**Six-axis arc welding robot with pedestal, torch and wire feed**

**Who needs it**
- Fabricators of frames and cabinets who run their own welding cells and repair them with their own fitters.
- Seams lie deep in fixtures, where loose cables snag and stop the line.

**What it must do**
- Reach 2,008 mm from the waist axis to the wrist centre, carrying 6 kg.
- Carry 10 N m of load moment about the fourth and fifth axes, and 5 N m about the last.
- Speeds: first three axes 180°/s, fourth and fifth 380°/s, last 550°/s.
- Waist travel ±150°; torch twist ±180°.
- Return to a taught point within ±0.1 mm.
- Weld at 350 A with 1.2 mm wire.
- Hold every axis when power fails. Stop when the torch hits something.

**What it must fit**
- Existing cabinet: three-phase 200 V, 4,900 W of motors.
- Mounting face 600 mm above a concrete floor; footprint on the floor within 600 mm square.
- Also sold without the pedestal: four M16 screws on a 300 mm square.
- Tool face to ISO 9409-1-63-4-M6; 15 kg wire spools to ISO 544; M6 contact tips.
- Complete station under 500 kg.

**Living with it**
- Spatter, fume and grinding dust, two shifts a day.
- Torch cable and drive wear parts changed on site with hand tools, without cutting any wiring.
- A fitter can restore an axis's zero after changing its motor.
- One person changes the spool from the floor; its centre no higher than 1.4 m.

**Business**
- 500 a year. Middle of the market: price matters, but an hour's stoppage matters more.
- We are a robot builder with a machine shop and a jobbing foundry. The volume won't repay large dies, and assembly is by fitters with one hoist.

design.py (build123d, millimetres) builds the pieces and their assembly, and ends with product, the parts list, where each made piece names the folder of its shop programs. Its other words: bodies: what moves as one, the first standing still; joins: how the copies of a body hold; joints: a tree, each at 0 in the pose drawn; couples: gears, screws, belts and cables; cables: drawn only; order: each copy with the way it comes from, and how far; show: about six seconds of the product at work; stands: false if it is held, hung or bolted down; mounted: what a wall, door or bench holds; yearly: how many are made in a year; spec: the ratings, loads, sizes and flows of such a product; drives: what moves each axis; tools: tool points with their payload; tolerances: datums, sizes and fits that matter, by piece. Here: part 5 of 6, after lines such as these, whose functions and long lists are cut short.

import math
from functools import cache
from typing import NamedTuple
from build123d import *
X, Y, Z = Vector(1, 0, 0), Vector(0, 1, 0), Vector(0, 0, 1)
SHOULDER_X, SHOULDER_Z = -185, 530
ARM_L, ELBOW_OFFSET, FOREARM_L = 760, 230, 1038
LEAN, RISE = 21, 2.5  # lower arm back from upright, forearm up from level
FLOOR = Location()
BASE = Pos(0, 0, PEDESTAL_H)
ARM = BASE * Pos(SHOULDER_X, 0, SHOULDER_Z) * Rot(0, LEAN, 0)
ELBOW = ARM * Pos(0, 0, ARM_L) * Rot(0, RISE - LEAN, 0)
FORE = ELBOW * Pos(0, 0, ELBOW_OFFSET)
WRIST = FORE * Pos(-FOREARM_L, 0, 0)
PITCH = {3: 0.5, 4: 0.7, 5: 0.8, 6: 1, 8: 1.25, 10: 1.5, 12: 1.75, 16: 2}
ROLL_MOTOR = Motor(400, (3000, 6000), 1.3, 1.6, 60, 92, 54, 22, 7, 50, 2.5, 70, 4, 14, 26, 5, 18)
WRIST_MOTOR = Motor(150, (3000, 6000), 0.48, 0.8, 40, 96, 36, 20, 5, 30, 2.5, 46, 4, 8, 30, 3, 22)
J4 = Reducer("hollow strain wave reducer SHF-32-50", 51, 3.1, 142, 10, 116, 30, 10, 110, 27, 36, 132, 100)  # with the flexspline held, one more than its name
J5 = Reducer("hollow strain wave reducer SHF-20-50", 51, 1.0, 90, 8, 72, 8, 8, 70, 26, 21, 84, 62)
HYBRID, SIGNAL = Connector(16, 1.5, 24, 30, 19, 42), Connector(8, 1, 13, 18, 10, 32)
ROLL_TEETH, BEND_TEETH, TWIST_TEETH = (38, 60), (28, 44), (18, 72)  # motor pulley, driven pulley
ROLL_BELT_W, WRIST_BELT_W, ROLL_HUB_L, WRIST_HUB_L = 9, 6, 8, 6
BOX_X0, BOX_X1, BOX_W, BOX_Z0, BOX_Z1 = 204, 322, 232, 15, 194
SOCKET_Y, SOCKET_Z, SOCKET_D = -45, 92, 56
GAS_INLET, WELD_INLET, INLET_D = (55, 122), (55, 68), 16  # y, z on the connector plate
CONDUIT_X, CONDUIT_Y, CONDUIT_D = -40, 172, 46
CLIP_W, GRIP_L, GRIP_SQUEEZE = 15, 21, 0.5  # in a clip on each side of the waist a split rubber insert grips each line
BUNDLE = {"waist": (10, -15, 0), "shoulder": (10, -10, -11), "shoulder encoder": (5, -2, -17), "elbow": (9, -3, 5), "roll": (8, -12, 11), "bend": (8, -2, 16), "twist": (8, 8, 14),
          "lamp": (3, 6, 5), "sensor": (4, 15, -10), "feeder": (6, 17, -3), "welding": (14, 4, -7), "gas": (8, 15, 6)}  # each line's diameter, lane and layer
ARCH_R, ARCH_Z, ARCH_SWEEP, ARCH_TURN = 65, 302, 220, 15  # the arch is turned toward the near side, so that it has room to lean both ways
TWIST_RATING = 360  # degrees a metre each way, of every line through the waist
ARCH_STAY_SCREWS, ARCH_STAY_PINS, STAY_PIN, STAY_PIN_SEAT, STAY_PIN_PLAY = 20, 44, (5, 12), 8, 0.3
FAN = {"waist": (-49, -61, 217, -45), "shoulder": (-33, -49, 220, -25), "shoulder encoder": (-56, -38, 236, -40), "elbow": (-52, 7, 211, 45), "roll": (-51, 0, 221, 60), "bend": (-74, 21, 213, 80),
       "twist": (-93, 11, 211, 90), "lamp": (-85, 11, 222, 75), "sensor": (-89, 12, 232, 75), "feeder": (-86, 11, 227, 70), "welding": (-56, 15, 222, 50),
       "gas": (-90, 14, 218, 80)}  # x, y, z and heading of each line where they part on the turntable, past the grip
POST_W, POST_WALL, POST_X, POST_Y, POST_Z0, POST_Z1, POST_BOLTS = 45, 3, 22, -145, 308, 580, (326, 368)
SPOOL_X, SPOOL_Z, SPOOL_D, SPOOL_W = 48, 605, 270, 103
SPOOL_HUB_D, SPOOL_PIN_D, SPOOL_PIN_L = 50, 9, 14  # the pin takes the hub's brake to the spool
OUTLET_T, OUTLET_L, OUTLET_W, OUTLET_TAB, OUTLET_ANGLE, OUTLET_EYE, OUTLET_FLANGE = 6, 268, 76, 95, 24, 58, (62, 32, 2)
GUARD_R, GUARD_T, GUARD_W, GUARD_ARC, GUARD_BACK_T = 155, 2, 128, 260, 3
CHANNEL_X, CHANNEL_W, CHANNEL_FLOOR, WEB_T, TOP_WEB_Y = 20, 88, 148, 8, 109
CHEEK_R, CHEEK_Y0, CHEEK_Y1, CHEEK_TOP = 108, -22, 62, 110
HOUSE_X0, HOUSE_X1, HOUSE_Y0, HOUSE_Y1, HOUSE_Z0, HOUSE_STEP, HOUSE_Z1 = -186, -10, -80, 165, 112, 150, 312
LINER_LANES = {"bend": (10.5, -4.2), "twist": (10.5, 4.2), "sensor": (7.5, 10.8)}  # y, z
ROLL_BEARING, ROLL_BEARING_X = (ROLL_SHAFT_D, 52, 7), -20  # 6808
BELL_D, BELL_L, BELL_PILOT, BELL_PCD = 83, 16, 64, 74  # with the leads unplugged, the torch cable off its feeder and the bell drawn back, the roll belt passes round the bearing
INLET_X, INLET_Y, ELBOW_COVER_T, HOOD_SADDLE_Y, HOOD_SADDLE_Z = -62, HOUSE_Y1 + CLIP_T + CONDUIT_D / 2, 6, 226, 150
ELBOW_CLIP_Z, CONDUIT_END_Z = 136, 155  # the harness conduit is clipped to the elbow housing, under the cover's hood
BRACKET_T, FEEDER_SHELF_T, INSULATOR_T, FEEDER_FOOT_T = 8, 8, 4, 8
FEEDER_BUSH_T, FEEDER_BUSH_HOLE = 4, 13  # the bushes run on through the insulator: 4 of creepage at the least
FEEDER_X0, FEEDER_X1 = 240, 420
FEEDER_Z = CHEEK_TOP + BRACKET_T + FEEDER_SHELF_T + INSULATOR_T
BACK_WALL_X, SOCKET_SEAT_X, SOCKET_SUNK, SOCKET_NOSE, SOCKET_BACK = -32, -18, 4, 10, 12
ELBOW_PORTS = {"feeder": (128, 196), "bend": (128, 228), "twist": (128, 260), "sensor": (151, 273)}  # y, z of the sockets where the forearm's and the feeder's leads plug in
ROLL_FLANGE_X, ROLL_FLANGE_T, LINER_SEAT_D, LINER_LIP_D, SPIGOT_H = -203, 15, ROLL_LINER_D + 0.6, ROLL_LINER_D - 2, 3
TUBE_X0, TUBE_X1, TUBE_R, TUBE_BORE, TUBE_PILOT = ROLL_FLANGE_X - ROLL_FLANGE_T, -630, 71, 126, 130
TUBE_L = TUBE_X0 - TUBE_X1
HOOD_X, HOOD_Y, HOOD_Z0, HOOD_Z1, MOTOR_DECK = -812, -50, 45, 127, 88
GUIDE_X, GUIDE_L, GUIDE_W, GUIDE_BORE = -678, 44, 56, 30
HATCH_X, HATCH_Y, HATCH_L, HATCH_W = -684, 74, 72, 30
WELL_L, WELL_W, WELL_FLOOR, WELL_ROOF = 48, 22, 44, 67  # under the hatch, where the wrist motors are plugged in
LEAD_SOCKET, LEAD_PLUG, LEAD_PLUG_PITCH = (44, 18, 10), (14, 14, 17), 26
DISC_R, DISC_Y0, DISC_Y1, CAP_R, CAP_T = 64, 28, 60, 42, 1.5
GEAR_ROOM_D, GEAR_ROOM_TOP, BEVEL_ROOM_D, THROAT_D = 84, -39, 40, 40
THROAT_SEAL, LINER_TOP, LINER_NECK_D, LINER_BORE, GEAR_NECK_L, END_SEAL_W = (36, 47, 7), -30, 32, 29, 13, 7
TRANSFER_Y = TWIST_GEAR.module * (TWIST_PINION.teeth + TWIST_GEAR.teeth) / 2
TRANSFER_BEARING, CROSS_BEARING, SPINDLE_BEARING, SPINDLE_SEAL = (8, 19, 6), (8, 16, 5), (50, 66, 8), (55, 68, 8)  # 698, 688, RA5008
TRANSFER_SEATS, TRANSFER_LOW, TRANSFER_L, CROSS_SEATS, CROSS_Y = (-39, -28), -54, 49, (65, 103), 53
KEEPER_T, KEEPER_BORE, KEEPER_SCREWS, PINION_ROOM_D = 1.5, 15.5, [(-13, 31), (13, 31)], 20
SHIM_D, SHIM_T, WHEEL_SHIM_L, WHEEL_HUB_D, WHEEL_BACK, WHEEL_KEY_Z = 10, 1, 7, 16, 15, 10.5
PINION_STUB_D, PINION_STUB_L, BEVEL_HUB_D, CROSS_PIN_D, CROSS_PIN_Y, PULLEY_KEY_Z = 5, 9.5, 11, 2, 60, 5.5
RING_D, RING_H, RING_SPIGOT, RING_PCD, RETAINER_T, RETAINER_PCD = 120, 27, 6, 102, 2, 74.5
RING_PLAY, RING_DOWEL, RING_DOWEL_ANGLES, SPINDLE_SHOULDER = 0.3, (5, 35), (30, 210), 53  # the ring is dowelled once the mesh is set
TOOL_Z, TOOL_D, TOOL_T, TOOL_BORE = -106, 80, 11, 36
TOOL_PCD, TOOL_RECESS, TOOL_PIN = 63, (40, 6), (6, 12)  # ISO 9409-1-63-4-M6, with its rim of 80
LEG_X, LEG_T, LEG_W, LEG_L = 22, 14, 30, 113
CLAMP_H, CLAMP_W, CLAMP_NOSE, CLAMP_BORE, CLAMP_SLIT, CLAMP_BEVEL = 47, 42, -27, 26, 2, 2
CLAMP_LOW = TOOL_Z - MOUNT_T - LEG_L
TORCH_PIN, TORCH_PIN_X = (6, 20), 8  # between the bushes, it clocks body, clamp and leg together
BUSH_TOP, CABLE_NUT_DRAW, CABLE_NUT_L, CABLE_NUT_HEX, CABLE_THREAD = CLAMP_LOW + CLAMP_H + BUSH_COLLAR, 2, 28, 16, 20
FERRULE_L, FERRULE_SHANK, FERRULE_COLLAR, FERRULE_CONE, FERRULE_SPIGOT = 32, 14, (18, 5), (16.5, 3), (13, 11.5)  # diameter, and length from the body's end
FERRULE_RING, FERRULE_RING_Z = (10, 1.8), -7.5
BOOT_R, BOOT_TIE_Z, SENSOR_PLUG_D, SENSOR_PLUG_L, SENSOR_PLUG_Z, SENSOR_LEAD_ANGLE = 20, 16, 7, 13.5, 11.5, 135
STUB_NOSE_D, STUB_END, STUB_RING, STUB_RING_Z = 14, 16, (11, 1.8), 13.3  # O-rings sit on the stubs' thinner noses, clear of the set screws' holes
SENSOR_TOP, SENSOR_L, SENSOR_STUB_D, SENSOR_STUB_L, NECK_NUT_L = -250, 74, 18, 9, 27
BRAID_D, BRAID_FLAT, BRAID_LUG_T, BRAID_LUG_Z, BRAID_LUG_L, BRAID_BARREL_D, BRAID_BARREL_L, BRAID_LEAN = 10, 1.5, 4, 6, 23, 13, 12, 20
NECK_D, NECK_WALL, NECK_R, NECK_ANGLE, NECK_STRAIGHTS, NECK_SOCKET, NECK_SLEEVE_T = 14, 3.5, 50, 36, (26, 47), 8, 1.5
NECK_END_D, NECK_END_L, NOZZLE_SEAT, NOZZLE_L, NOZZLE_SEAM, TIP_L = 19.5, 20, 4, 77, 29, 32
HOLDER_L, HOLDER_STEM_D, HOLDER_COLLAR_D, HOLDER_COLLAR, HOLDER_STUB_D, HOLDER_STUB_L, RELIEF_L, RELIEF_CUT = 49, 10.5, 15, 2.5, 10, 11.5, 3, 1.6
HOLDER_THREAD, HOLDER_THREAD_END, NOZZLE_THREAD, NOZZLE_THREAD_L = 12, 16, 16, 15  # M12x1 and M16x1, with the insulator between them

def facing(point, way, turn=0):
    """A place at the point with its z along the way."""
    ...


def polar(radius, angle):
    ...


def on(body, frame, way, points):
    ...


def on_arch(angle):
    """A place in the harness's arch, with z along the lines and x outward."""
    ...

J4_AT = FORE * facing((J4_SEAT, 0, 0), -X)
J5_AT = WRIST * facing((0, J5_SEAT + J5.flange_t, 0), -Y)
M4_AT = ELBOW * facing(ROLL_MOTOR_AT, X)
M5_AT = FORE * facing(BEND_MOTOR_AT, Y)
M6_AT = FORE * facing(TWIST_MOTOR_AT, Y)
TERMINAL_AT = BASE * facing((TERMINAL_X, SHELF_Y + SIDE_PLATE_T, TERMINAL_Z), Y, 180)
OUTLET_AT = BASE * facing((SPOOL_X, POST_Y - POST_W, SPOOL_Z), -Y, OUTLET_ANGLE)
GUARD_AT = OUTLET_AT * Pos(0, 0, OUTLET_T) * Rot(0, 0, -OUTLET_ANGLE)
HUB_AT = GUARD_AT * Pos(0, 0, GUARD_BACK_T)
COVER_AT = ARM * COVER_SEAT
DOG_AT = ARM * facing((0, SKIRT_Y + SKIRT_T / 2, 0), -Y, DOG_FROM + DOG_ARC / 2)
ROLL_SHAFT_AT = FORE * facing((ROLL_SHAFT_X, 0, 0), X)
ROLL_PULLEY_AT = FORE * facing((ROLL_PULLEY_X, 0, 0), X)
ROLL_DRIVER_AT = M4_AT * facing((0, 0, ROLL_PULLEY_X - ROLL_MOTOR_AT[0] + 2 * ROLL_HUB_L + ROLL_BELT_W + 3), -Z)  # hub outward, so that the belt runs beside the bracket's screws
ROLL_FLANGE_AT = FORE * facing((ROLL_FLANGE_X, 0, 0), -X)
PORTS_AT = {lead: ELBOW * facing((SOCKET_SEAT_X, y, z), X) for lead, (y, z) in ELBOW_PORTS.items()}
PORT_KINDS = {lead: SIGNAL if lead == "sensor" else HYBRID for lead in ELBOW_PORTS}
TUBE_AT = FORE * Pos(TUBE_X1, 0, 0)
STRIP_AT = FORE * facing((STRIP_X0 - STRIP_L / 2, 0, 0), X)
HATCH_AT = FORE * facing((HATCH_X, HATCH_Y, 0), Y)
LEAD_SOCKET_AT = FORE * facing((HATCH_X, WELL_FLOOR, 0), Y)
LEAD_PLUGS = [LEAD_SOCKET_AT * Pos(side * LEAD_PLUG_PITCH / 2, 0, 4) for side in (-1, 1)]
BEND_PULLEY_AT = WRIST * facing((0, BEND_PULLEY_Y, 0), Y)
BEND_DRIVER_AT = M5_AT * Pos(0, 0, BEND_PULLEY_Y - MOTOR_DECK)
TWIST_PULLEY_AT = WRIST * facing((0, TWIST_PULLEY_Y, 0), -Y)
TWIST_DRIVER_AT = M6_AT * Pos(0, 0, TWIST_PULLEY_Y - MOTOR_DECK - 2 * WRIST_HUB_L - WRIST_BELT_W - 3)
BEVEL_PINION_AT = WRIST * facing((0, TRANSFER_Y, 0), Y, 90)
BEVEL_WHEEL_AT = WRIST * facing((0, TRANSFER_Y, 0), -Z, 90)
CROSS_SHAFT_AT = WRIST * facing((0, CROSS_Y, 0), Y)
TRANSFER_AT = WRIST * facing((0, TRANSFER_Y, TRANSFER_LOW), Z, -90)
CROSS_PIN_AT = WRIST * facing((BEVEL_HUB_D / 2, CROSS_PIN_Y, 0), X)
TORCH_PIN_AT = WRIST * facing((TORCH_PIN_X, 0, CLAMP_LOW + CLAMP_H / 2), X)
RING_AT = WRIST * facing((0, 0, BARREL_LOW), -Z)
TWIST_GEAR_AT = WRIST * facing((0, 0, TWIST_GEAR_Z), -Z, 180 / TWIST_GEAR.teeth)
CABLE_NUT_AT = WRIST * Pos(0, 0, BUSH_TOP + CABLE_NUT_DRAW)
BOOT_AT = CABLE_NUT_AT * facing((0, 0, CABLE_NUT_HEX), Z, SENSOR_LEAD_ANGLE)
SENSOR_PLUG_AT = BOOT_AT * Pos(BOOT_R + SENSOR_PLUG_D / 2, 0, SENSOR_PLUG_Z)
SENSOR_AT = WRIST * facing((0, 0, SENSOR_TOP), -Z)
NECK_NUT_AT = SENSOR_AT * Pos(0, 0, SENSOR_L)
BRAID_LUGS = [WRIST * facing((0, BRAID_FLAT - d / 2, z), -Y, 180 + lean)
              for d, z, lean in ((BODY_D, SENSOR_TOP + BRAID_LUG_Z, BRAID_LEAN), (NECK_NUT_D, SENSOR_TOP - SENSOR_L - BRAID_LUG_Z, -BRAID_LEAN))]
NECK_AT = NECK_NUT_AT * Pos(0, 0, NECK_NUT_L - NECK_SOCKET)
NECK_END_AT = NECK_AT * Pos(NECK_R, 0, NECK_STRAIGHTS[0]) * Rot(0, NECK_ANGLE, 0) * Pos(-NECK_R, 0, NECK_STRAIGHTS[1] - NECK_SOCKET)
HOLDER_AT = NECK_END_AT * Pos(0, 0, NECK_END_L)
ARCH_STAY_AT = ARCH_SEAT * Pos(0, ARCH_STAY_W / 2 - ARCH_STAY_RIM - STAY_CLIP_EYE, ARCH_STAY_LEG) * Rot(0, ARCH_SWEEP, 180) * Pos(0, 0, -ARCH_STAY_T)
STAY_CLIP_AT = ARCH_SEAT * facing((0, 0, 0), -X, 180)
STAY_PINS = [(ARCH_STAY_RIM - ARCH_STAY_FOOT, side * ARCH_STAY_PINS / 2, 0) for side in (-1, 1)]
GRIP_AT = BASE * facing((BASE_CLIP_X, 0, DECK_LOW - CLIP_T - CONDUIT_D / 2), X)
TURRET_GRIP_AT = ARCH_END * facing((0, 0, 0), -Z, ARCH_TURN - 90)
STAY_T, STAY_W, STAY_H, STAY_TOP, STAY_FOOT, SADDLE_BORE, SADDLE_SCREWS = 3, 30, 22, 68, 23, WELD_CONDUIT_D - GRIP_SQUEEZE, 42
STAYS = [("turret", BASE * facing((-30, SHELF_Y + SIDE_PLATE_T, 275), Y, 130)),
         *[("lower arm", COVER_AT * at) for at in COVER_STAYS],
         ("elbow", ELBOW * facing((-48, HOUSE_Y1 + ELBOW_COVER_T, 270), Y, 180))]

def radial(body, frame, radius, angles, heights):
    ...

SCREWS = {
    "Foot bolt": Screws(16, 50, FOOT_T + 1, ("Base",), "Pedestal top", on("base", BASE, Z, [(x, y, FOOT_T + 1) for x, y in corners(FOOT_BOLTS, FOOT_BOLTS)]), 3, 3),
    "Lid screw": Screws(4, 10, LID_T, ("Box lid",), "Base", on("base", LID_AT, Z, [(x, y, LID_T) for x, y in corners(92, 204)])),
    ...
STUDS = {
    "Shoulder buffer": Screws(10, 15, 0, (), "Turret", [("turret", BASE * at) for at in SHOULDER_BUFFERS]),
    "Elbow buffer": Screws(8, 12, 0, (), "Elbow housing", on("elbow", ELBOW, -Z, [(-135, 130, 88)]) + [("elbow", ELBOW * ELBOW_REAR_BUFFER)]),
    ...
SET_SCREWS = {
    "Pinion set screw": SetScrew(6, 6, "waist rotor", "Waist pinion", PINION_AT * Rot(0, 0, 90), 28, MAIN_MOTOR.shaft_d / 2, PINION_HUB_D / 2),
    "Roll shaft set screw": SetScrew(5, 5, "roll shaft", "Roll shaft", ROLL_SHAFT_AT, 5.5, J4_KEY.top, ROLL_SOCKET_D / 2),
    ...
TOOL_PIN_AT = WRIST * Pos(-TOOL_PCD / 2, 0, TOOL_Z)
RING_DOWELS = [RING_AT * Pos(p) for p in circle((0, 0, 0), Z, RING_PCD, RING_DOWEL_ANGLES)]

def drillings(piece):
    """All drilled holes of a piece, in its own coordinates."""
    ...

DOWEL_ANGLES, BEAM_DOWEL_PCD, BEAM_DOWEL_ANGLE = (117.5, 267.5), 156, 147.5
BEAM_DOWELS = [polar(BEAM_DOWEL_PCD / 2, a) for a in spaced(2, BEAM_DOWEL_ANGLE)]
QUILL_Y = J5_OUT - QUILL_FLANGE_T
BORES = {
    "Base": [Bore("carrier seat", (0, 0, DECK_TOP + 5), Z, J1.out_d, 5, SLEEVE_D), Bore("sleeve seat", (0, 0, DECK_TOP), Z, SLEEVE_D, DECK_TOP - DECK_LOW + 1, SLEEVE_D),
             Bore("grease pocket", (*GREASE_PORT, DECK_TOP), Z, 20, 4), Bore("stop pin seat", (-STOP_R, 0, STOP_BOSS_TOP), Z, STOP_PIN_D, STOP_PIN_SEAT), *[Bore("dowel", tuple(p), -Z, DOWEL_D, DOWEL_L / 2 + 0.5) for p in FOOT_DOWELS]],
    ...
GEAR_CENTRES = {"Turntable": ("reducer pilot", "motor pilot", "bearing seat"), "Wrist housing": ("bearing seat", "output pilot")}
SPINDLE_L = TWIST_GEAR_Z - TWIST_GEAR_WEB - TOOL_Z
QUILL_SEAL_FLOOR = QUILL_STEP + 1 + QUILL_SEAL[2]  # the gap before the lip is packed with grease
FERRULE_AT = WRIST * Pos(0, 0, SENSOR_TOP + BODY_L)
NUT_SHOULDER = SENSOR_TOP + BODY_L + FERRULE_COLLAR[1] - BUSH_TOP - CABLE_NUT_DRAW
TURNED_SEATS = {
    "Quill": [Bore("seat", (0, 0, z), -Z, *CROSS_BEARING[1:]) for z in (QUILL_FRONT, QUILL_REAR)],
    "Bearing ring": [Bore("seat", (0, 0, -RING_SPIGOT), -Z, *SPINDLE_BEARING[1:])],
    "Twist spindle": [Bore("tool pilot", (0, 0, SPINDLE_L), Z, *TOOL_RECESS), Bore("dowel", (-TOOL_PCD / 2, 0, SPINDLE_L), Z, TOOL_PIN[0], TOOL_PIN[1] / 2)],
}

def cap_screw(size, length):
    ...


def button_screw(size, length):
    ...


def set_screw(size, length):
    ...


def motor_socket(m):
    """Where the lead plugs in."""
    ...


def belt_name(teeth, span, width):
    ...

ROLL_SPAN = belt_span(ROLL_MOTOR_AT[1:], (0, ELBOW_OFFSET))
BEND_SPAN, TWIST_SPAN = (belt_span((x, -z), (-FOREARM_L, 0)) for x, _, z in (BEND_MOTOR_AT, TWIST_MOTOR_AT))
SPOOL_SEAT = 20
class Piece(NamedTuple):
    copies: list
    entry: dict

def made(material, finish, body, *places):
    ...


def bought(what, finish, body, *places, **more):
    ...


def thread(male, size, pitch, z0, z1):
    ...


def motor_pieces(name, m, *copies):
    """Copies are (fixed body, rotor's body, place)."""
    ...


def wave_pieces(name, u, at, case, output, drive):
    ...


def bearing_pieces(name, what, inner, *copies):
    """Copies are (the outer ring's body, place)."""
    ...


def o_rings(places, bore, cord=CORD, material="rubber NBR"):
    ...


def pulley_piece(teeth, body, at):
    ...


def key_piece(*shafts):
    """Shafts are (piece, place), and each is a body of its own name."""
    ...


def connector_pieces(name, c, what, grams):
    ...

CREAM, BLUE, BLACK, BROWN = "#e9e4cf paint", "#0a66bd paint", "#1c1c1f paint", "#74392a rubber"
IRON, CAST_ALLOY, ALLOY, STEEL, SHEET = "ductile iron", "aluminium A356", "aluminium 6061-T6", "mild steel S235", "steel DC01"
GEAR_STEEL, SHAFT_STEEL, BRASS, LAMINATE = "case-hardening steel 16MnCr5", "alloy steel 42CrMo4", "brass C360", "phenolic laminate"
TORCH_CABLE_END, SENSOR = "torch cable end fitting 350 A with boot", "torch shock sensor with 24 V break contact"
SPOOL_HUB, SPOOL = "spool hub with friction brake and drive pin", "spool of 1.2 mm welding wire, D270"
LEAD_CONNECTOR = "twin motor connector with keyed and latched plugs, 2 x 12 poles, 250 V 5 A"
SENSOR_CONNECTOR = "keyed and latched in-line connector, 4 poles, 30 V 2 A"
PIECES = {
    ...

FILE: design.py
    **connector_pieces("Elbow", HYBRID, "12 poles, 250 V 5 A", 30),
    **connector_pieces("Signal", SIGNAL, "4 poles, 30 V 3 A", 8),
    "Roll motor cover": made(CAST_ALLOY, CREAM, "elbow", ELBOW),
    **motor_pieces("Roll motor", ROLL_MOTOR, ("elbow", "roll rotor", M4_AT)),
    "Roll motor bracket": made(SHEET, "zinc steel", "elbow", M4_AT),
    "Roll motor pulley": pulley_piece(ROLL_TEETH[0], "roll rotor", ROLL_DRIVER_AT),
    "Roll belt": bought(belt_name(ROLL_TEETH, ROLL_SPAN, ROLL_BELT_W), "black rubber", "elbow", ROLL_DRIVER_AT * Pos(0, 0, ROLL_HUB_L + 1.5) * Rot(0, 0, -ROLL_SPAN[1]), material="rubber CR"),
    "Roll pulley": pulley_piece(ROLL_TEETH[1], "roll shaft", ROLL_PULLEY_AT),
    "Roll shaft": made(SHAFT_STEEL, "steel", "roll shaft", ROLL_SHAFT_AT),
    "Roll key": key_piece(("Roll shaft", ROLL_SHAFT_AT)),
    **bearing_pieces("Roll bearing", "sealed ball bearing 6808, 40x52x7", "roll shaft", ("elbow", FORE * facing((ROLL_BEARING_X, 0, 0), X))),
    "Cable bell": made(ALLOY, BLACK, "elbow", FORE * facing((HOUSE_X1, 0, 0), X)),
    "Bell grommet": bought(f"grooved cable grommet for a hole of {LINER_LIP_D}", "black rubber", "elbow", FORE * facing((HOUSE_X1 + BELL_L, 0, 0), X), material="rubber"),
    **wave_pieces("Roll", J4, J4_AT, "elbow", "forearm", "roll shaft"),
    "Roll flange": made(ALLOY, CREAM, "forearm", ROLL_FLANGE_AT),
    "Roll liner": made("acetal (POM)", "black plastic", "elbow", FORE * facing((TUBE_X0 + 2, 0, 0), X)),  # its free end runs in the roll flange, short of the lip
    "Forearm tube": made(CAST_ALLOY, CREAM, "forearm", TUBE_AT),
    "Tube cover": made(SHEET, CREAM, "forearm", STRIP_AT),
    "Beam dowel": bought("ISO2338 6x16", "steel", "forearm", TUBE_AT * facing((8, *BEAM_DOWELS[0]), -X)),
    "Beam diamond pin": bought("diamond locating pin 6x16", "steel", "forearm", TUBE_AT * facing((8, *BEAM_DOWELS[1]), -X, -BEAM_DOWEL_ANGLE), material=SHAFT_STEEL),
    "Wrist beam": made(CAST_ALLOY, CREAM, "forearm", FORE),
    "Beam cover": made(CAST_ALLOY, CREAM, "forearm", FORE),
    "Beam hatch": made(SHEET, CREAM, "forearm", HATCH_AT),
    "Lead socket": bought(LEAD_CONNECTOR, "black plastic", "forearm", LEAD_SOCKET_AT, grams=12),
    "Lead plug": bought(LEAD_CONNECTOR, "black plastic", "forearm", *LEAD_PLUGS, grams=6),
    "Cable guide": made("acetal (POM)", "black plastic", "forearm", FORE * facing((GUIDE_X - GUIDE_L / 2, 0, 0), X)),
    **motor_pieces("Wrist motor", WRIST_MOTOR, ("forearm", "bend rotor", M5_AT), ("forearm", "twist rotor", M6_AT)),
    "Wrist motor plate": made(SHEET, "zinc steel", "forearm", M5_AT, M6_AT),
    "Bend motor pulley": pulley_piece(BEND_TEETH[0], "bend rotor", BEND_DRIVER_AT),

    "Bend belt": bought(belt_name(BEND_TEETH, BEND_SPAN, WRIST_BELT_W), "black rubber", "forearm", BEND_DRIVER_AT * Pos(0, 0, WRIST_HUB_L + 1.5) * Rot(0, 0, BEND_SPAN[1]), material="rubber CR"),
    "Bend pulley": pulley_piece(BEND_TEETH[1], "bend input", BEND_PULLEY_AT),
    **wave_pieces("Bend", J5, J5_AT, "forearm", "wrist", "bend input"),
    "Twist motor pulley": pulley_piece(TWIST_TEETH[0], "twist rotor", TWIST_DRIVER_AT),
    "Twist belt": bought(belt_name(TWIST_TEETH, TWIST_SPAN, WRIST_BELT_W), "black rubber", "forearm", TWIST_DRIVER_AT * Pos(0, 0, WRIST_HUB_L + 1.5) * Rot(0, 0, TWIST_SPAN[1]), material="rubber CR"),
    "Twist pulley": pulley_piece(TWIST_TEETH[1], "cross shaft", TWIST_PULLEY_AT),
    "Quill": made(SHAFT_STEEL, "steel", "wrist", WRIST * facing((0, QUILL_Y, 0), Y)),
    "Quill seal": bought("shaft seal 8x14x4 NBR", "black rubber", "wrist", WRIST * facing((0, QUILL_Y + QUILL_SEAL_FLOOR, 0), -Y), material="rubber NBR"),
    "Cross shaft": made(SHAFT_STEEL, "steel", "cross shaft", CROSS_SHAFT_AT),
    "Cross shim": bought(f"ground shim ring 8x{SHIM_D}x{SHIM_T}, chosen in steps of 0.02", "steel", "cross shaft", *[WRIST * facing((0, y, 0), Y) for y in (CROSS_SEATS[0] - SHIM_T, CROSS_SEATS[1] + CROSS_BEARING[2])], material="steel C45"),
    "Wheel shim": bought(f"ground spacer ring 8x{SHIM_D}x{WHEEL_SHIM_L}, chosen in steps of 0.02", "steel", "transfer shaft", BEVEL_WHEEL_AT * Pos(0, 0, WHEEL_BACK), material="steel C45"),
    "Pinion pin": bought(f"coiled spring pin ISO 8750, {CROSS_PIN_D}x{BEVEL_HUB_D - 1}", "steel", "cross shaft", CROSS_PIN_AT, material="spring steel"),
    "Shaft key": key_piece(("Cross shaft", CROSS_SHAFT_AT), ("Transfer shaft", TRANSFER_AT)),
    **bearing_pieces("Cross bearing", "sealed ball bearing 688 2RS, 8x16x5", "cross shaft", *[("wrist", WRIST * facing((0, y, 0), Y)) for y in CROSS_SEATS]),
    "Bevel pinion": bought("hardened and lapped straight bevel pinion, module 0.8, 15 teeth, bored to order", "steel", "cross shaft", BEVEL_PINION_AT, material=GEAR_STEEL),
    "Bevel wheel": bought("hardened and lapped straight bevel gear, module 0.8, 30 teeth", "steel", "transfer shaft", BEVEL_WHEEL_AT, material=GEAR_STEEL),
    "Wrist housing": made(CAST_ALLOY, CREAM, "wrist", WRIST),
    "Wrist cap": made(SHEET, CREAM, "wrist", WRIST * facing((0, DISC_Y0, 0), -Y)),
    "Transfer shaft": made(GEAR_STEEL, "steel", "transfer shaft", TRANSFER_AT),
    **bearing_pieces("Transfer bearing", "open ball bearing 698 C3, 8x19x6", "transfer shaft", *[("wrist", WRIST * Pos(0, TRANSFER_Y, z)) for z in TRANSFER_SEATS]),
    "Bearing spacer": made(BRASS, "brass", "wrist", WRIST * Pos(0, TRANSFER_Y, TRANSFER_SEATS[0] + TRANSFER_BEARING[2])),
    "Bearing keeper": made(SHEET, "zinc steel", "wrist", WRIST * Pos(0, 0, GEAR_ROOM_TOP - KEEPER_T)),
    "End seal": bought(f"end cap seal VK {BEVEL_ROOM_D}x{END_SEAL_W} NBR", "black rubber", "wrist", WRIST * facing((0, DISC_Y0, 0), Y), material="rubber NBR"),
    "Throat seal": bought("shaft seal 36x47x7 NBR", "black rubber", "wrist", WRIST * facing((0, 0, GEAR_ROOM_TOP + THROAT_SEAL[2]), -Z), material="rubber NBR"),
    "Bearing ring": made(ALLOY, BLACK, "wrist", RING_AT),
    "Ring dowel": bought(f"ISO2338 {RING_DOWEL[0]}x{RING_DOWEL[1]}", "steel", "wrist", *[at * Pos(0, 0, RING_H - RING_DOWEL[1]) for at in RING_DOWELS]),
    **bearing_pieces("Spindle bearing", "preloaded crossed roller bearing RA5008 CC0, 50x66x8", "flange", ("wrist", RING_AT * Pos(0, 0, -RING_SPIGOT))),
    "Bearing retainer": made(SHEET, "zinc steel", "wrist", RING_AT * Pos(0, 0, -RING_SPIGOT - RETAINER_T)),
    "Spindle seal": bought("shaft seal 55x68x8 NBR", "black rubber", "wrist", RING_AT * facing((0, 0, RING_H), -Z), material="rubber NBR"),
    "Twist spindle": made(SHAFT_STEEL, "steel", "flange", WRIST * facing((0, 0, TOOL_Z + SPINDLE_L), -Z)),
    "Twist gear": made(GEAR_STEEL, "steel", "flange", TWIST_GEAR_AT),
    "Spindle liner": made("acetal (POM)", "black plastic", "flange", WRIST * facing((0, 0, LINER_TOP), -Z)),
    "Torch mount": made(ALLOY, "aluminium", "flange", WRIST * facing((0, 0, TOOL_Z), -Z)),
    "Mount pin": bought(f"diamond locating pin {TOOL_PIN[0]}x{TOOL_PIN[1]}", "steel", "flange", TOOL_PIN_AT * Pos(0, 0, -TOOL_PIN[1] / 2), material=SHAFT_STEEL),
    "Torch pin": bought(f"insulating zirconia dowel pin {TORCH_PIN[0]}x{TORCH_PIN[1]}", "white plastic", "flange", TORCH_PIN_AT, grams=3),
    "Torch leg": made(ALLOY, "aluminium", "flange", WRIST * facing((LEG_X, 0, CLAMP_LOW), X)),
    "Torch clamp": made(ALLOY, "aluminium", "flange", WRIST * Pos(0, 0, CLAMP_LOW)),
    "Torch bush": made(LAMINATE, "#4a3020 plastic", "flange", WRIST * Pos(0, 0, CLAMP_LOW), WRIST * facing((0, 0, CLAMP_LOW + CLAMP_H), -Z)),
    "Torch body": made(BRASS, "brass", "flange", WRIST * Pos(0, 0, SENSOR_TOP)),
    "Cable nut": bought(TORCH_CABLE_END, "brass", "flange", CABLE_NUT_AT, material=BRASS, threads=thread(False, CABLE_THREAD, 1.5, 0, NUT_SHOULDER - 2)),
    "Cable boot": bought(TORCH_CABLE_END, "black rubber", "flange", BOOT_AT, material="rubber"),
    "Cable ferrule": bought(TORCH_CABLE_END, "brass", "flange", FERRULE_AT, material=BRASS),
    "Ferrule O-ring": o_rings([("flange", FERRULE_AT * Pos(0, 0, FERRULE_RING_Z))], *FERRULE_RING, "rubber FKM"),
    "Sensor plug": bought(SENSOR_CONNECTOR, "#b9b4aa plastic", "flange", SENSOR_PLUG_AT, grams=2),
    "Sensor jack": bought(SENSOR_CONNECTOR, "#b9b4aa plastic", "flange", SENSOR_PLUG_AT, grams=2),
    "Boot tie": bought("cable tie 3.6x200", "black plastic", "flange", BOOT_AT * Pos(0, 0, BOOT_TIE_Z), material="PA6", flexible=True),
    "Braid lug": bought("narrow-palm tube cable lug M6 for 50 mm2", "zinc steel", "flange", *BRAID_LUGS, material="copper"),
    "Shock sensor": bought(SENSOR, "#8d8b8c paint", "flange", SENSOR_AT, grams=330),
    "Sensor bellows": bought(SENSOR, "black rubber", "flange", SENSOR_AT, material="rubber"),
    "Sensor O-ring": o_rings(on("flange", SENSOR_AT, Z, [(0, 0, -STUB_RING_Z), (0, 0, SENSOR_L + STUB_RING_Z)]), *STUB_RING, "rubber FKM"),
    "Neck nut": made(BRASS, "brass", "flange", NECK_NUT_AT),
    "Torch neck": made("copper", "copper", "flange", NECK_AT),
    "Neck sleeve": bought(f"silicone heat-shrink sleeve 24/12, wall {NECK_SLEEVE_T}, for 250 C", "black rubber", "flange", NECK_AT, material="silicone"),
    "Neck end": made(BRASS, "brass", "flange", NECK_END_AT),
    "Tip holder": made("copper", "copper", "flange", HOLDER_AT),
    "Contact tip": bought("contact tip M6 for 1.2 mm wire", "copper", "flange", HOLDER_AT * Pos(0, 0, HOLDER_L), material="copper", threads=thread(True, 6, 1, 0, -7)),
    "Nozzle insulator": bought("heat-proof nozzle insulator for a 350 A torch", "black plastic", "flange", HOLDER_AT, grams=3,
                               threads=thread(False, HOLDER_THREAD, 1, HOLDER_COLLAR, HOLDER_THREAD_END + 1) + thread(True, NOZZLE_THREAD, 1, NOZZLE_SEAT, HOLDER_THREAD_END + 1)),
    "Gas nozzle": made(BRASS, "chrome", "flange", HOLDER_AT * Pos(0, 0, NOZZLE_SEAT)),
    "Feeder bracket": made(STEEL, CREAM, "elbow", ELBOW * Pos(0, 0, CHEEK_TOP)),
    "Feeder shelf": made(STEEL, BLUE, "elbow", ELBOW * Pos(0, 0, CHEEK_TOP + BRACKET_T)),
    "Feeder insulator": made("acetal (POM)", "black plastic", "elbow", ELBOW * Pos(0, 0, FEEDER_Z - INSULATOR_T)),
    "Wire feeder": bought("four-roll wire feeder 24 V 100 W with encoder and gas valve", BLACK, "elbow", ELBOW, grams=4200),
    "Feeder bush": bought("insulating shoulder bush for M8", "black plastic", "elbow", *[at * Pos(0, 0, -FEEDER_BUSH_T) for _, at in SCREWS["Feeder screw"].places], material=LAMINATE),
    "Feeder boot": bought("insulating boot for the torch cable's connection", "#1650a8 rubber", "elbow", FORE * facing((FEEDER_X0 - 25, 0, 0), -X), material="rubber"),
    "Spool post": made(STEEL, CREAM, "turret", BASE * Pos(POST_X, POST_Y - POST_W / 2, POST_Z0)),
    "Post spacer": bought(f"spacer sleeve 22x10.5x{POST_W - 2 * POST_WALL}", "zinc steel", "turret", *[at * Pos(0, 0, POST_WALL - POST_W) for _, at in SCREWS["Post bolt"].places], material=STEEL),
    "Outlet arm": made(STEEL, CREAM, "turret", OUTLET_AT),
    "Conduit coupling": bought("insulating wire conduit coupling M16", "black plastic", "turret", OUTLET_AT * facing((OUTLET_L, 0, OUTLET_EYE), X), threads=thread(True, INLET_D, 2, 0, -18)),
    "Coupling flange": bought("oval insulating flange for a coupling M16", "black plastic", "turret", OUTLET_AT * facing((OUTLET_L - OUTLET_T, 0, OUTLET_EYE), -X), material=LAMINATE),
    "Guard back": made("acrylic", "clear", "turret", GUARD_AT),
    "Guard band": made("acrylic", "clear", "turret", HUB_AT * Pos(0, 0, GUARD_W / 2) * Rot(0, 0, 185)),
    "Spool spindle": bought(SPOOL_HUB, "zinc steel", "turret", HUB_AT, grams=600),
    "Spool hub": bought(SPOOL_HUB, "black plastic", "spool", HUB_AT, grams=200, threads=thread(True, SPOOL_HUB_D, 3, 120, 142)),
    "Spool": bought(SPOOL, "#26262b plastic", "spool", HUB_AT * Pos(0, 0, SPOOL_SEAT), grams=700),
    "Welding wire": bought(SPOOL, "copper", "spool", HUB_AT * Pos(0, 0, SPOOL_SEAT), grams=15000),
    "Spool nut": bought(f"spool hand nut M{SPOOL_HUB_D}x3", "black plastic", "spool", HUB_AT * Pos(0, 0, SPOOL_SEAT + SPOOL_W), grams=50, threads=thread(False, SPOOL_HUB_D, 3, 0, 16)),
    "Harness stay": made(STEEL, "zinc steel", "turret", ARCH_STAY_AT),
    "Stay clip": bought(f"P-clip with a long tab for a conduit of {CONDUIT_D}", "zinc steel", "turret", STAY_CLIP_AT, material=SHEET),
    "Stay pin": bought(f"ISO2338 {STAY_PIN[0]}x{STAY_PIN[1]}", "steel", "turret", *[ARCH_STAY_AT * Pos(spot) * Pos(0, 0, -STAY_PIN_SEAT) for spot in STAY_PINS]),
    "Welding terminal": bought("insulated feed-through for gas and 350 A of welding current, with boot", "#3a2c26 plastic", "turret", TERMINAL_AT, grams=600, threads=thread(True, INLET_D, 2, 0, -16)),
    **{name: Piece(STUDS[name].places, {"bought": what, "finish": finish, "grams": grams, "threads": thread(True, STUDS[name].size, PITCH[STUDS[name].size], 0, -STUDS[name].length)}) for name, what, finish, grams in (
        ("Shoulder buffer", "hexagonal polyurethane stop buffer 45x24 with M10 stud", BROWN, 80), ("Elbow buffer", "polyurethane stop buffer 40x22 with M8 stud", BROWN, 50),
        ("Wrist buffer", "polyurethane stop buffer 24x11 with M5 stud", BROWN, 10), ("Eyebolt", "lifting eyebolt DIN 580 M12", "zinc steel", 180), ("Near eyebolt", "lifting eyebolt DIN 580 M12", CREAM, 180),
        ("Servo lamp", "signal lamp 24 V 1 W, M12", "#e2601c plastic", 40), ("Grease elbow", "swivel elbow fitting M8 for a tube of 8", "brass", 30),
        ("Disc plug", "flush hexagon socket plug M6", "blackened steel", 1.5), ("Hood plug", "flush hexagon socket plug M8", "blackened steel", 2))},
    **{name: Piece(s.places, {"bought": f"{s.standard} M{s.size}x{s.length}", "finish": "zinc steel" if name in ("Foot bolt", "Post bolt", "Pad screw", "Clamp screw", "Saddle screw", "Hood saddle screw", "Upper braid screw", "Lower braid screw") else "blackened steel"}) for name, s in SCREWS.items()},
    **{name: Piece(radial(s.body, s.place, s.tip_r + s.length, s.angles, [s.height]), {"bought": f"ISO4026 M{s.size}x{s.length}", "finish": "blackened steel"}) for name, s in SET_SCREWS.items()},
}
PIECES["Neck end"].entry["threads"] = thread(False, HOLDER_STUB_D, 1, NECK_END_L, NECK_SOCKET)
PIECES["Tip holder"].entry["threads"] = (thread(True, HOLDER_STUB_D, 1, -RELIEF_L, -HOLDER_STUB_L) + thread(True, HOLDER_THREAD, 1, HOLDER_COLLAR + RELIEF_L, HOLDER_THREAD_END)
                                         + thread(False, 6, 1, HOLDER_L, HOLDER_L - 10))
PIECES["Gas nozzle"].entry["threads"] = thread(False, NOZZLE_THREAD, 1, 0, NOZZLE_THREAD_L)


def placed(piece, shape):
    return [at * shape for _, at in PIECES[piece].copies]


def screws(piece):
    s = SCREWS.get(piece) or SET_SCREWS[piece]
    return placed(piece, (set_screw if piece in SET_SCREWS else cap_screw if s.standard == "ISO4762" else button_screw)(s.size, s.length))


def entry(piece):
    """A made piece has its folder; a bought one lists the tapped holes that screws go into."""
    known = PIECES[piece].entry
    if "bought" not in known:
        return {"folder": piece.lower().replace(" ", "_"), **known}
    taps = [{"male": False, "d": h.tap, "pitch": PITCH[h.tap], "from": h.place.position, "to": (h.place * Pos(0, 0, -h.tap_depth)).position} for h in drillings(piece) if h.tap]
    return {**known, "threads": taps} if taps else known


def tolerances(piece):
    """Seats, pilots and dowel holes are H7, but bearing seats are drawn at the middle of their fit. Dowel holes, and the bores that set a gear pair's centres, are placed closely."""
    return {"general": "ISO 2768-mK", "features": [{"at": point(facing(b.mouth, b.way), 0, 0, -b.depth / 2), "d": b.d, "size": "JS6" if b.name == "bearing seat" else "H7"}
                                                   | ({"position": 0.06} if b.name in ("dowel", *GEAR_CENTRES.get(piece, ())) else {}) for b in (BORES | TURNED_SEATS)[piece] if b.fit or b.name == "dowel"]}


def copies(*pieces):
    """The names of all copies of the pieces; a copy's own name stands for itself."""
    return [name for p in pieces for name in ([f"{p}-{k + 1}" for k in range(len(PIECES[p].copies))] if p in PIECES else [p])]


def unit(name, copy=None):
    """All parts of a motor, reducer or bearing."""
    parts = ("stator", "rotor", "brake", "encoder", "case", "carrier", "bearing", "seal", "output", "wave generator", "inner ring", "outer ring")
    return [f"{name} {part}" + (f"-{copy}" if copy else "") for part in parts if f"{name} {part}" in PIECES]


def point(frame, *xyz):
    return [round(v, 4) for v in (frame * Pos(*xyz)).position]


def heading(frame, way):
    return [round(v, 6) for v in ((frame * Pos(way)).position - frame.position).normalized()]


# ---------------------------------------------------------------- order of assembly
def put(frame, way, travel, *pieces):
    return {"put": copies(*pieces), "from": heading(frame, way), "travel": travel}


def fasten(*pieces, singly=False):
    """Screws go in along their own axes; those that are parallel in one step."""
    steps = {}
    for piece in pieces:
        for name, (_, at) in zip(copies(piece), PIECES[piece].copies):
            step = {"put": [], "from": heading(at, Z), "travel": (SCREWS | STUDS | SET_SCREWS)[piece].length + 10}
            steps.setdefault((name if singly else piece, *step["from"]), step)["put"].append(name)
    return list(steps.values())


def group(name, first, *steps):
    return {"group": name, "steps": [{"put": copies(*first)}, *steps]}


def looped(piece):
    """A belt that is led round its pulleys, or an O-ring that is stretched into its groove."""
    return {"put": copies(piece), "in_place": "threaded"}


ORDER = [
    {"put": copies("Anchor stud")},
    group("pedestal", ["Pedestal foot"], put(FLOOR, Z, 50, "Pedestal column"), put(FLOOR, Z, 50, "Pedestal top")),
    put(FLOOR, Z, 100, "@pedestal"), put(FLOOR, Z, 60, "Anchor washer"), put(FLOOR, Z, 60, "Anchor nut"), put(FLOOR, Z, 20, "Foot dowel", "Foot diamond pin"),
    group("waist reducer", [*unit("Waist reducer"), "Waist reducer input"], looped("Waist case O-ring"), put(BASE, Z, 30, "Waist gear"), *fasten("Waist gear screw"), put(BASE, Z, 20, *unit("Waist bearing"))),
    group("waist motor", unit("Main motor", 2), put(BASE, -Z, 50, "Waist pinion"), *fasten("Pinion set screw")),
    group("lid", ["Box lid"], put(BASE, Z, 20, "Board standoff"), put(BASE, -Z, 20, "Battery board"), *fasten("Board screw")),
    group("grip", ["Harness clip-4"], put(BASE, X, 30, "Harness grip-1")), group("turret grip", ["Stay clip"], put(TURRET_GRIP_AT, Z, 30, "Harness grip-2")),
    group("foot", ["Base"], put(BASE, Z, 150, "Cable sleeve"), put(BASE, -Z, 70, "Sleeve bush-1"), put(BASE, Z, 20, "Sleeve bush-2"), put(BASE, Z, 150, "Face O-ring-1", "Earth lug"), *fasten("Earth screw", "Grease elbow"),
          put(BASE, Z, 100, "Stop pin"), put(BASE, Z, 100, "Stop sleeve"), put(BASE, -Z, 60, "@grip"), *fasten("Base clip screw"), put(BASE, Z, 40, "@lid"), *fasten("Lid screw")),  # for new cells the lid comes off with the waist turned to 40 degrees
    group("waist", ["Turntable"], put(BASE, -Z, 100, "@waist reducer"), *fasten("Waist case screw", "Tooling plug"), put(BASE, Z, 20, "Sleeve seal", "Turret dowel", "Turret diamond pin", "Stay pin"),
          put(BASE, Z, 20, "Harness stay"), *fasten("Harness stay screw"), put(BASE, Z, 250, "Turret"), *fasten("Turret screw"), put(BASE, -Z, 200, "@foot"), *fasten("Waist carrier screw")),
    put(BASE, Z, 100, "@waist"), *[put(BASE, Z, 20, washer) for washer in copies("Foot washer")], *fasten("Foot bolt", singly=True),
    put(STAY_CLIP_AT, Z, 320, "@turret grip"), *fasten("Stay clip screw"),  # closed round the lines above the turret, with the waist at zero, and let in through the motor's opening
    put(BASE, Z, 220, "Waist motor O-ring"), put(BASE, Z, 270, "@waist motor"), *fasten("Waist motor screw", "Waist grease plug"),
    group("panel", ["Connector plate"], put(BASE, X, 40, "Harness socket", "Gas inlet", "Welding inlet", "Grease outlet"), *fasten("Socket screw"), put(BASE, -X, 30, "Coupling nut-1", "Coupling nut-2", "Coupling nut-5")),
    group("side plate", ["Turret side plate"], put(BASE, Y, 30, "Welding terminal"), put(BASE, -Y, 30, "Coupling nut-4")),
    put(BASE, -Y, 30, "Lead grommet"), put(BASE, Z, 30, "Lifting bracket"), *fasten("Eyebolt", "Near eyebolt", "Shoulder buffer"),
    group("shoulder reducer", unit("Shoulder reducer"), looped("Shoulder case O-ring")), put(BASE, Y, 200, "@shoulder reducer"), *fasten("Shoulder case screw", "Shoulder grease plug"),
    group("shoulder motor", unit("Shoulder motor"), put(BASE, Y, 50, "Shoulder reducer input"), *fasten("Shoulder input screw")),
    put(BASE, -Y, 20, "Face O-ring-2"), put(BASE, -Y, 200, "@shoulder motor"), *fasten("Shoulder motor screw"),
    group("arm", ["Lower arm"], put(ARM, -Y, 50, "Arm pad", "Face O-ring-3", "Elbow carrier O-ring"), put(DOG_AT, X, 40, "Limit dog"), *fasten("Pad screw", "Dog screw", "Hub grease plug", "Skirt plug")),
    put(ARM, Y, 200, "@arm"), put(ARM, Y, 80, *copies("Carrier washer")[:18]), *fasten("Shoulder carrier screw"),
    group("elbow motor", unit("Main motor", 1), put(ELBOW, Y, 50, "Elbow reducer input"), *fasten("Elbow input screw")),
    group("roll unit", unit("Roll reducer"), put(FORE, X, 30, "Roll shaft"), put(FORE, Y, 10, "Roll key"), put(FORE, X, 80, "Roll pulley"), *fasten("Roll shaft set screw", "Roll pulley set screw"), put(FORE, X, 30, *unit("Roll bearing"))),
    group("elbow reducer", unit("Elbow reducer"), looped("Elbow case O-ring")),
    group("roll motor", unit("Roll motor"), put(FORE, X, 40, "Roll motor bracket"), put(FORE, X, 40, "Roll motor pulley"), *fasten("Roll motor screw", "Roll driver set screw")),
    group("bell", ["Cable bell"], put(FORE, X, 10, "Bell grommet"), put(FORE, -X, 30, "Roll liner")),
    group("elbow", ["Elbow housing"], put(ELBOW, Y, 200, "@elbow reducer"), *fasten("Elbow case screw", "Elbow grease plug", "Front plug", "Elbow buffer", "Servo lamp"),
          put(ELBOW, -Y, 20, "Face O-ring-4"), put(ELBOW, -Y, 200, "@elbow motor"), *fasten("Elbow motor screw"),
          put(FORE, -X, 220, "@roll unit"), *fasten("Roll case screw"),
          put(ELBOW, -Y, 100, "@roll motor"), looped("Roll belt"), put(FORE, X, 240, "@bell"), *fasten("Bell screw", "Roll bracket screw")),
    put(ELBOW, -Y, 150, "@elbow"), put(ARM, Y, 80, *copies("Carrier washer")[18:]), *fasten("Elbow carrier screw"),
    put(FORE, -X, 30, "Roll flange"), *fasten("Roll output screw"), put(FORE, -X, 30, "Forearm tube"), *fasten("Tube bolt", singly=True), put(FORE, -X, 20, "Beam dowel", "Beam diamond pin"),
    put(FORE, -X, 30, "Wrist beam"), *fasten("Beam bolt", "Beam back bolt"), put(FORE, -X, 150, "Cable guide"), *fasten("Guide screw", "Wrist buffer"),
    group("cross shaft", ["Cross shaft"], put(WRIST, Y, 70, "Cross shim-1"), put(WRIST, Y, 70, *unit("Cross bearing", 1)), put(WRIST, -Y, 20, "Bevel pinion"), put(WRIST, X, 20, "Pinion pin")),
    group("quill", ["Quill"], put(WRIST, -Y, 30, "Quill seal"), put(WRIST, -Y, 80, "@cross shaft"), put(WRIST, Y, 30, *unit("Cross bearing", 2)), put(WRIST, Y, 30, "Cross shim-2"), put(WRIST, X, 10, "Shaft key-1")),
    group("bend unit", unit("Bend reducer"), put(WRIST, Y, 30, "Bend pulley"), *fasten("Bend pulley set screw")),
    put(WRIST, Y, 80, "@bend unit"), *fasten("Bend case screw"),
    group("transfer shaft", ["Transfer shaft"], put(WRIST, Z, 40, *unit("Transfer bearing", 1)), put(WRIST, Z, 40, "Bearing spacer"), put(WRIST, Z, 40, *unit("Transfer bearing", 2)),
          put(WRIST, Z, 30, "Wheel shim"), put(WRIST, -Y, 10, "Shaft key-2")),
    group("spindle", ["Bearing ring"], put(WRIST, Z, 30, *unit("Spindle bearing")), put(WRIST, Z, 20, "Bearing retainer"), *fasten("Retainer screw"),
          put(WRIST, -Z, 20, "Spindle seal"), put(WRIST, -Z, 60, "Twist spindle"), put(WRIST, Z, 30, "Twist gear"), *fasten("Twist gear screw"), put(WRIST, -Z, 70, "Spindle liner")),
    group("wrist", ["Wrist housing"], put(WRIST, -Z, 40, "Throat seal"), put(WRIST, Y, 40, "Bevel wheel"), put(WRIST, -Z, 70, "@transfer shaft"), put(WRIST, -Z, 40, "Bearing keeper"), *fasten("Keeper screw", "Bevel wheel set screw"),
          put(WRIST, -Z, 40, "@spindle"), *fasten("Ring screw", "Barrel plug", "Disc plug"), put(WRIST, -Z, 50, "Ring dowel"), put(WRIST, Y, 20, "@quill"), put(WRIST, -Y, 100, "End seal")),
    put(WRIST, -Y, 80, "@wrist"), *fasten("Bend output screw"), put(WRIST, -Y, 100, "Wrist cap"), put(WRIST, Y, 30, "Twist pulley"), *fasten("Cap screw", "Twist pulley set screw"),
    *[step for k, name in enumerate(("Bend", "Twist")) for step in (
        group(f"{name} motor", unit("Wrist motor", k + 1), put(FORE, Y, 40, f"Wrist motor plate-{k + 1}"), put(FORE, -Y, 110, f"Wrist motor screw-{2 * k + 1}", f"Wrist motor screw-{2 * k + 2}"),
              put(FORE, Y, 40, f"{name} motor pulley"), *fasten(f"{name} driver set screw")), put(FORE, Y, 150, f"@{name} motor"))],
    looped("Bend belt"), looped("Twist belt"), *fasten("Motor plate screw"),  # each motor is drawn back until its belt is taut, and then locked
    # The harness was laid in the base's grip before the base went on the pedestal. Here it is led up the arm, before the other clips and the covers.
    put(BASE, Y, 120, *copies("Harness clip")[:3], "Harness clip-5"), *fasten("Turret clip screw", "Arm clip screw", "Elbow clip screw"),
    {"put": copies("Elbow socket", "Signal socket"), "path": [point(Rot(0, RISE, 0), -40, 0, 0), [0, 60, 0]]},
    put(ELBOW, X, 25, "Elbow socket nut", "Signal socket nut"), put(ELBOW, X, 15, "Elbow plug", "Signal plug"), put(BASE, X, 50, "@panel"), *fasten("Panel screw"), put(BASE, X, 40, "Harness plug"),
    put(BASE, Z, 40, "Turret cover"), put(BASE, Y, 40, "@side plate"), *fasten("Turret cover screw", "Side plate screw"), put(ELBOW, -Y, 130, "Roll motor cover"), *fasten("Bulge screw", "Bulge tab screw"),
    put(FORE, Y, 50, "Lead socket"), *fasten("Lead socket screw"), put(FORE, Y, 50, "Lead plug"),
    put(FORE, Y, 50, "Beam cover", "Beam hatch", "Tube cover", "Elbow cover"), *fasten("Beam cover screw", "Hatch screw", "Tube cover screw", "Elbow cover screw", "Hood plug"),
    group("harness cover", ["Harness cover"], put(COVER_AT, -Z, 10, "Cover nut")), put(ARM, Y, 30, "@harness cover"), *fasten("Harness cover screw"),
    *[step for k, (_, at) in enumerate(STAYS, 1) for step in (group(f"stay {k}", [f"Conduit stay-{k}"], put(at, -Z, 25, f"Stay nut-{2 * k - 1}", f"Stay nut-{2 * k}")), put(BASE, Y, 40, f"@stay {k}"))],
    *fasten("Turret stay screw", "Arm stay screw", "Elbow stay screw"), put(BASE, Y, 40, "Conduit saddle"), *fasten("Saddle screw", "Hood saddle screw"),
    put(ELBOW, Z, 30, "Feeder bracket"), *fasten("Feeder bracket screw"), put(ELBOW, Z, 30, "Feeder shelf"), *fasten("Shelf screw"), put(ELBOW, Z, 30, "Feeder insulator"),
    group("feeder", ["Wire feeder"], put(ELBOW, -X, 40, "Feeder boot")), put(ELBOW, Z, 150, "@feeder"), put(ELBOW, Z, 20, "Feeder bush"), *fasten("Feeder screw"),
    group("post", ["Spool post"], put(BASE, -Y, 20, "Outlet arm")),
    group("spool stand", ["@post"], put(BASE, -Z, 80, "Post spacer"), put(BASE, -Y, 100, "Guard back"), put(BASE, -Y, 30, "Spool spindle", "Spool hub"), *fasten("Hub screw"), put(BASE, -Y, 160, "Guard band"),
          put(OUTLET_AT, X, 30, "Conduit coupling"), put(OUTLET_AT, -X, 30, "Coupling flange"), put(OUTLET_AT, -X, 30, "Coupling nut-3")),
    put(BASE, -Y, 100, "@spool stand"), *fasten("Post bolt"), put(BASE, -Y, 160, "Spool", "Welding wire"), put(BASE, -Y, 40, "Spool nut"),
    group("sensor", ["Shock sensor", "Sensor bellows"], looped("Sensor O-ring")),
    group("cable end", ["Cable ferrule", "Cable nut", "Cable boot"], looped("Ferrule O-ring")),
    group("brazed neck", ["Torch neck"], put(NECK_AT, -Z, 20, "Neck nut"), put(HOLDER_AT, Z, 20, "Neck end")),
    group("neck", ["@brazed neck"], {"put": copies("Neck sleeve"), "in_place": "threaded"}),  # over the neck's end, and then shrunk
    group("torch", ["Torch clamp"], put(WRIST, -Z, 30, "Torch bush-1"), put(WRIST, Z, 30, "Torch bush-2"), put(WRIST, -Z, 80, "Torch body"), put(WRIST, X, 30, "Torch pin"), *fasten("Clamp screw"),
          put(WRIST, Z, 30, "@cable end"), put(WRIST, -Z, 30, "@sensor"), put(WRIST, -Z, 30, "@neck"), *fasten("Sensor set screw", "Neck set screw"),
          put(WRIST, -Y, 20, "Braid lug"), *fasten("Upper braid screw", "Lower braid screw"), put(HOLDER_AT, Z, 20, "Tip holder"), put(HOLDER_AT, Z, 20, "Contact tip"),
          put(HOLDER_AT, Z, 90, "Nozzle insulator"), put(HOLDER_AT, Z, 90, "Gas nozzle")),
    group("mount", ["Torch mount"], put(WRIST, -Z, 20, "Torch leg"), *fasten("Leg screw"), put(WRIST, Z, 20, "Mount pin")),
    put(WRIST, -Z, 30, "@mount"), *fasten("Mount screw"), put(WRIST, -X, 80, "@torch"), *fasten("Clamp foot screw"),
    put(BOOT_AT, X, 30, "Sensor plug", "Sensor jack"), {"put": copies("Boot tie"), "in_place": "tied"},
]


# ---------------------------------------------------------------- cable ways
def run(body, frame, *stations, aside=(0, 0, 0)):
    """Stations are (point, heading) in a link's frame; aside shifts a cable in its bundle."""
    return [[body, point(frame, Vector(p) + aside), heading(frame, Vector(way))] for p, way in stations]


def cable(diameter, *runs, finish="black rubber"):
    return {"d": diameter, "finish": finish, "through": [station for part in runs for station in part]}

def harness_line(line, *runs, **more):
    """One of the lines that twist in the waist."""
    kind = "PUR gas hose for robots" if line == "gas" else "robot torsion cable with PUR jacket"
    return {"bought": f"{kind}, rated +/-{TWIST_RATING} deg/m"} | cable(BUNDLE[line][0], *runs, **more)


def through_waist(line, inlet=None):
    """From the harness socket or an inlet of its own, through the grip under the deck, up the sleeve, over the arch and through the turret's grip."""
    (_, lane, layer), (*spot, bearing) = BUNDLE[line], FAN[line]
    return (run("base", BASE, ((BOX_X1 - 15, *(inlet or (SOCKET_Y + lane, SOCKET_Z + layer))), -X), ((182, lane, 42 + layer / 2), -X))
            + run("base", GRIP_AT, *[((lane, layer, side * GRIP_L / 2), -Z) for side in (1, -1)])
            + run("base", BASE, ((48 + layer / 4, lane, 16 + layer * 0.65), -X), ((layer, lane, 62), Z))
            + [s for k in range(4) for s in run("turret", on_arch(ARCH_SWEEP * k / 4) * Rot(0, 0, -ARCH_TURN), ((layer, lane, 0), Z))]
            + run("turret", TURRET_GRIP_AT, *[((lane, layer, side * GRIP_L / 2), -Z) for side in (1, -1)]) + run("turret", BASE, (spot, polar(1, bearing))))


# Both conduits bow out over the shoulder's and the elbow's axis, so that no pose asks more length between their clips than they have.
HARNESS_WAY = [("turret", BASE, [((CONDUIT_X + 14, CONDUIT_Y, 264), (-0.45, 0, 0.9)), ((-125, 200, 368), (-0.72, 0.2, 0.66)), ((SHOULDER_X - 27, 215, SHOULDER_Z - 15), (-0.1, 0, 1))]),
               ("lower arm", ARM, [((CHANNEL_X - 5, CONDUIT_Y + 10, 135), (0.15, -0.2, 1)), ((CHANNEL_X, CONDUIT_Y, 230), Z), ((CHANNEL_X, CONDUIT_Y, 620), Z)]),
               ("elbow", ELBOW, [((-84, 230, 8), (-0.15, 0.1, 1)), ((INLET_X, INLET_Y, HOUSE_Z0 + 8), Z), ((INLET_X, INLET_Y, CONDUIT_END_Z), Z)])]


def through_arm(line):
    """From the socket through the waist and the harness conduit, to that conduit's end on the elbow."""
    _, lane, layer = BUNDLE[line]
    aside = Vector(layer, lane) * 0.85
    return (through_waist(line) + run("turret", BASE, ((24 + layer / 2, 128 + lane, 240), (0, 1, -0.2)))
            + [s for body, frame, stations in HARNESS_WAY for s in run(body, frame, *stations, aside=aside)])


def to_elbow_socket(lead):
    y, z = ELBOW_PORTS[lead]
    rise = (z - CONDUIT_END_Z) / 100
    return run("elbow", ELBOW, ((INLET_X - 15, 157, z - 36 * rise ** 2), (-0.1, rise / 2 - 1, rise - 0.2))) + run("elbow", PORTS_AT[lead], ((0, 0, BACK_WALL_X - SOCKET_SEAT_X - SOCKET_BACK), Z))


def from_elbow_plug(lead):
    c = PORT_KINDS[lead]
    return run("elbow", PORTS_AT[lead], ((0, 0, c.thread / 2 + 2 + c.plug_l), Z))


def through_roll(lead):
    """From its plug on the elbow's back along the liner, and in a slack bow through the forearm tube, where it takes up the roll."""
    (y, z), height = LINER_LANES[lead], ELBOW_PORTS[lead][1] - ELBOW_OFFSET
    return (from_elbow_plug(lead) + run("elbow", FORE, ((68, 90, 0.7 * height + z / 2), (-0.25, -1, -height / 120)), ((32, y + 15, z + height / 20), (-0.5, -0.85, -height / 200)),
                                        ((HOUSE_X1 + BELL_L + 1, y, z), -X), ((TUBE_X0 - 10, y, z), -X))
            + run("forearm", FORE, ((TUBE_X0 - TUBE_L / 2, 30 - z, z + 35), (-1, 0.1, 0))))


def to_motor(body, at, m):
    return run(body, at, (motor_socket(m), -X))


def to_lead_socket(z):
    return run("forearm", FORE, ((TUBE_X1 + 10, WELL_FLOOR + LEAD_SOCKET[2] / 2, z), -X), ((HATCH_X + LEAD_SOCKET[0] / 2, WELL_FLOOR + LEAD_SOCKET[2] / 2, z), -X))


def from_lead_plug(k):
    """Up the shaft into the hood. The lead stays on its motor, and is fed down as the motor goes in."""
    return run("forearm", LEAD_PLUGS[k], *[((0, -z, LEAD_PLUG[2] - 5), -Y) for z in (LEAD_PLUG[1] / 2, HOOD_Z0 - 9)])


def saddled(k, sign):
    return run(*STAYS[k], ((0, 0, STAY_H + SADDLE_BORE / 2), Y * sign))


def braid_bow():
    """One arc from the mouth of the upper lug to that of the lower."""
    mouth = (BRAID_LUG_L, 0, BRAID_BARREL_D / 2)
    upper, lower = ((WRIST.inverse() * at * Pos(mouth)).position for at in BRAID_LUGS)
    crown = (upper + lower) / 2 - X * (upper.Z - lower.Z) / 2 * math.tan(math.radians(45 - BRAID_LEAN / 2))
    return run("flange", BRAID_LUGS[0], (mouth, X)) + run("flange", WRIST, (crown, lower - upper)) + run("flange", BRAID_LUGS[1], (mouth, -X))


# Supply, all from the controller's cabinet through the harness plug:
#   motor power, 200 V three-phase from six servo amplifiers: J2 11 A (32 A peak), J1 and J3 8 A (23 A), J4 2.6 A (9 A), J5 and J6 1.6 A (5 A)
#   the cabinet holds the mains breaker, and each amplifier its motor's overload trip and torque limit
#   protective earth goes from the socket to a screw of its own in the base, and in each motor's lead to that motor's link
#   brakes, 24 V 3 A from the safety board's contactor; encoders, 5 V 0.6 A, and 3.6 V from the battery board while the cabinet is off
#   each motor has one hybrid lead for power, brake and encoder, but the shoulder's encoder, the feeder (24 V 4 A) and the servo lamp (24 V) have their own
#   the hybrid leads of J4 to J6 are torsion cable of d8: 4 x 0.5 mm2 for power and earth (10 A/mm2 at the wrist motors' peak), a brake pair, and three screened pairs for encoder and battery
#   the main harness ends in four sockets on the elbow's back, each keyed differently; the wrist harness, the sensor's lead and the feeder's lead have plugs, and are fitted ready made
#   the shock sensor's break contact lies in the two-channel stop circuit, whose buttons on cabinet and pendant cut the amplifiers and drop the brakes
#   welding current (350 A) and gas enter by their inlets and follow the outer conduit to the feeder, its gas valve and the torch cable; a braid takes the current round the shock sensor
#   inlet, terminal, spool, wire conduit, feeder, torch and nozzle are insulated; the current returns by the work's own lead
CABLE_END = run("flange", FERRULE_AT, ((0, 0, FERRULE_L), -Z))
SENSOR_LANE = polar(12.2, SENSOR_LEAD_ANGLE)
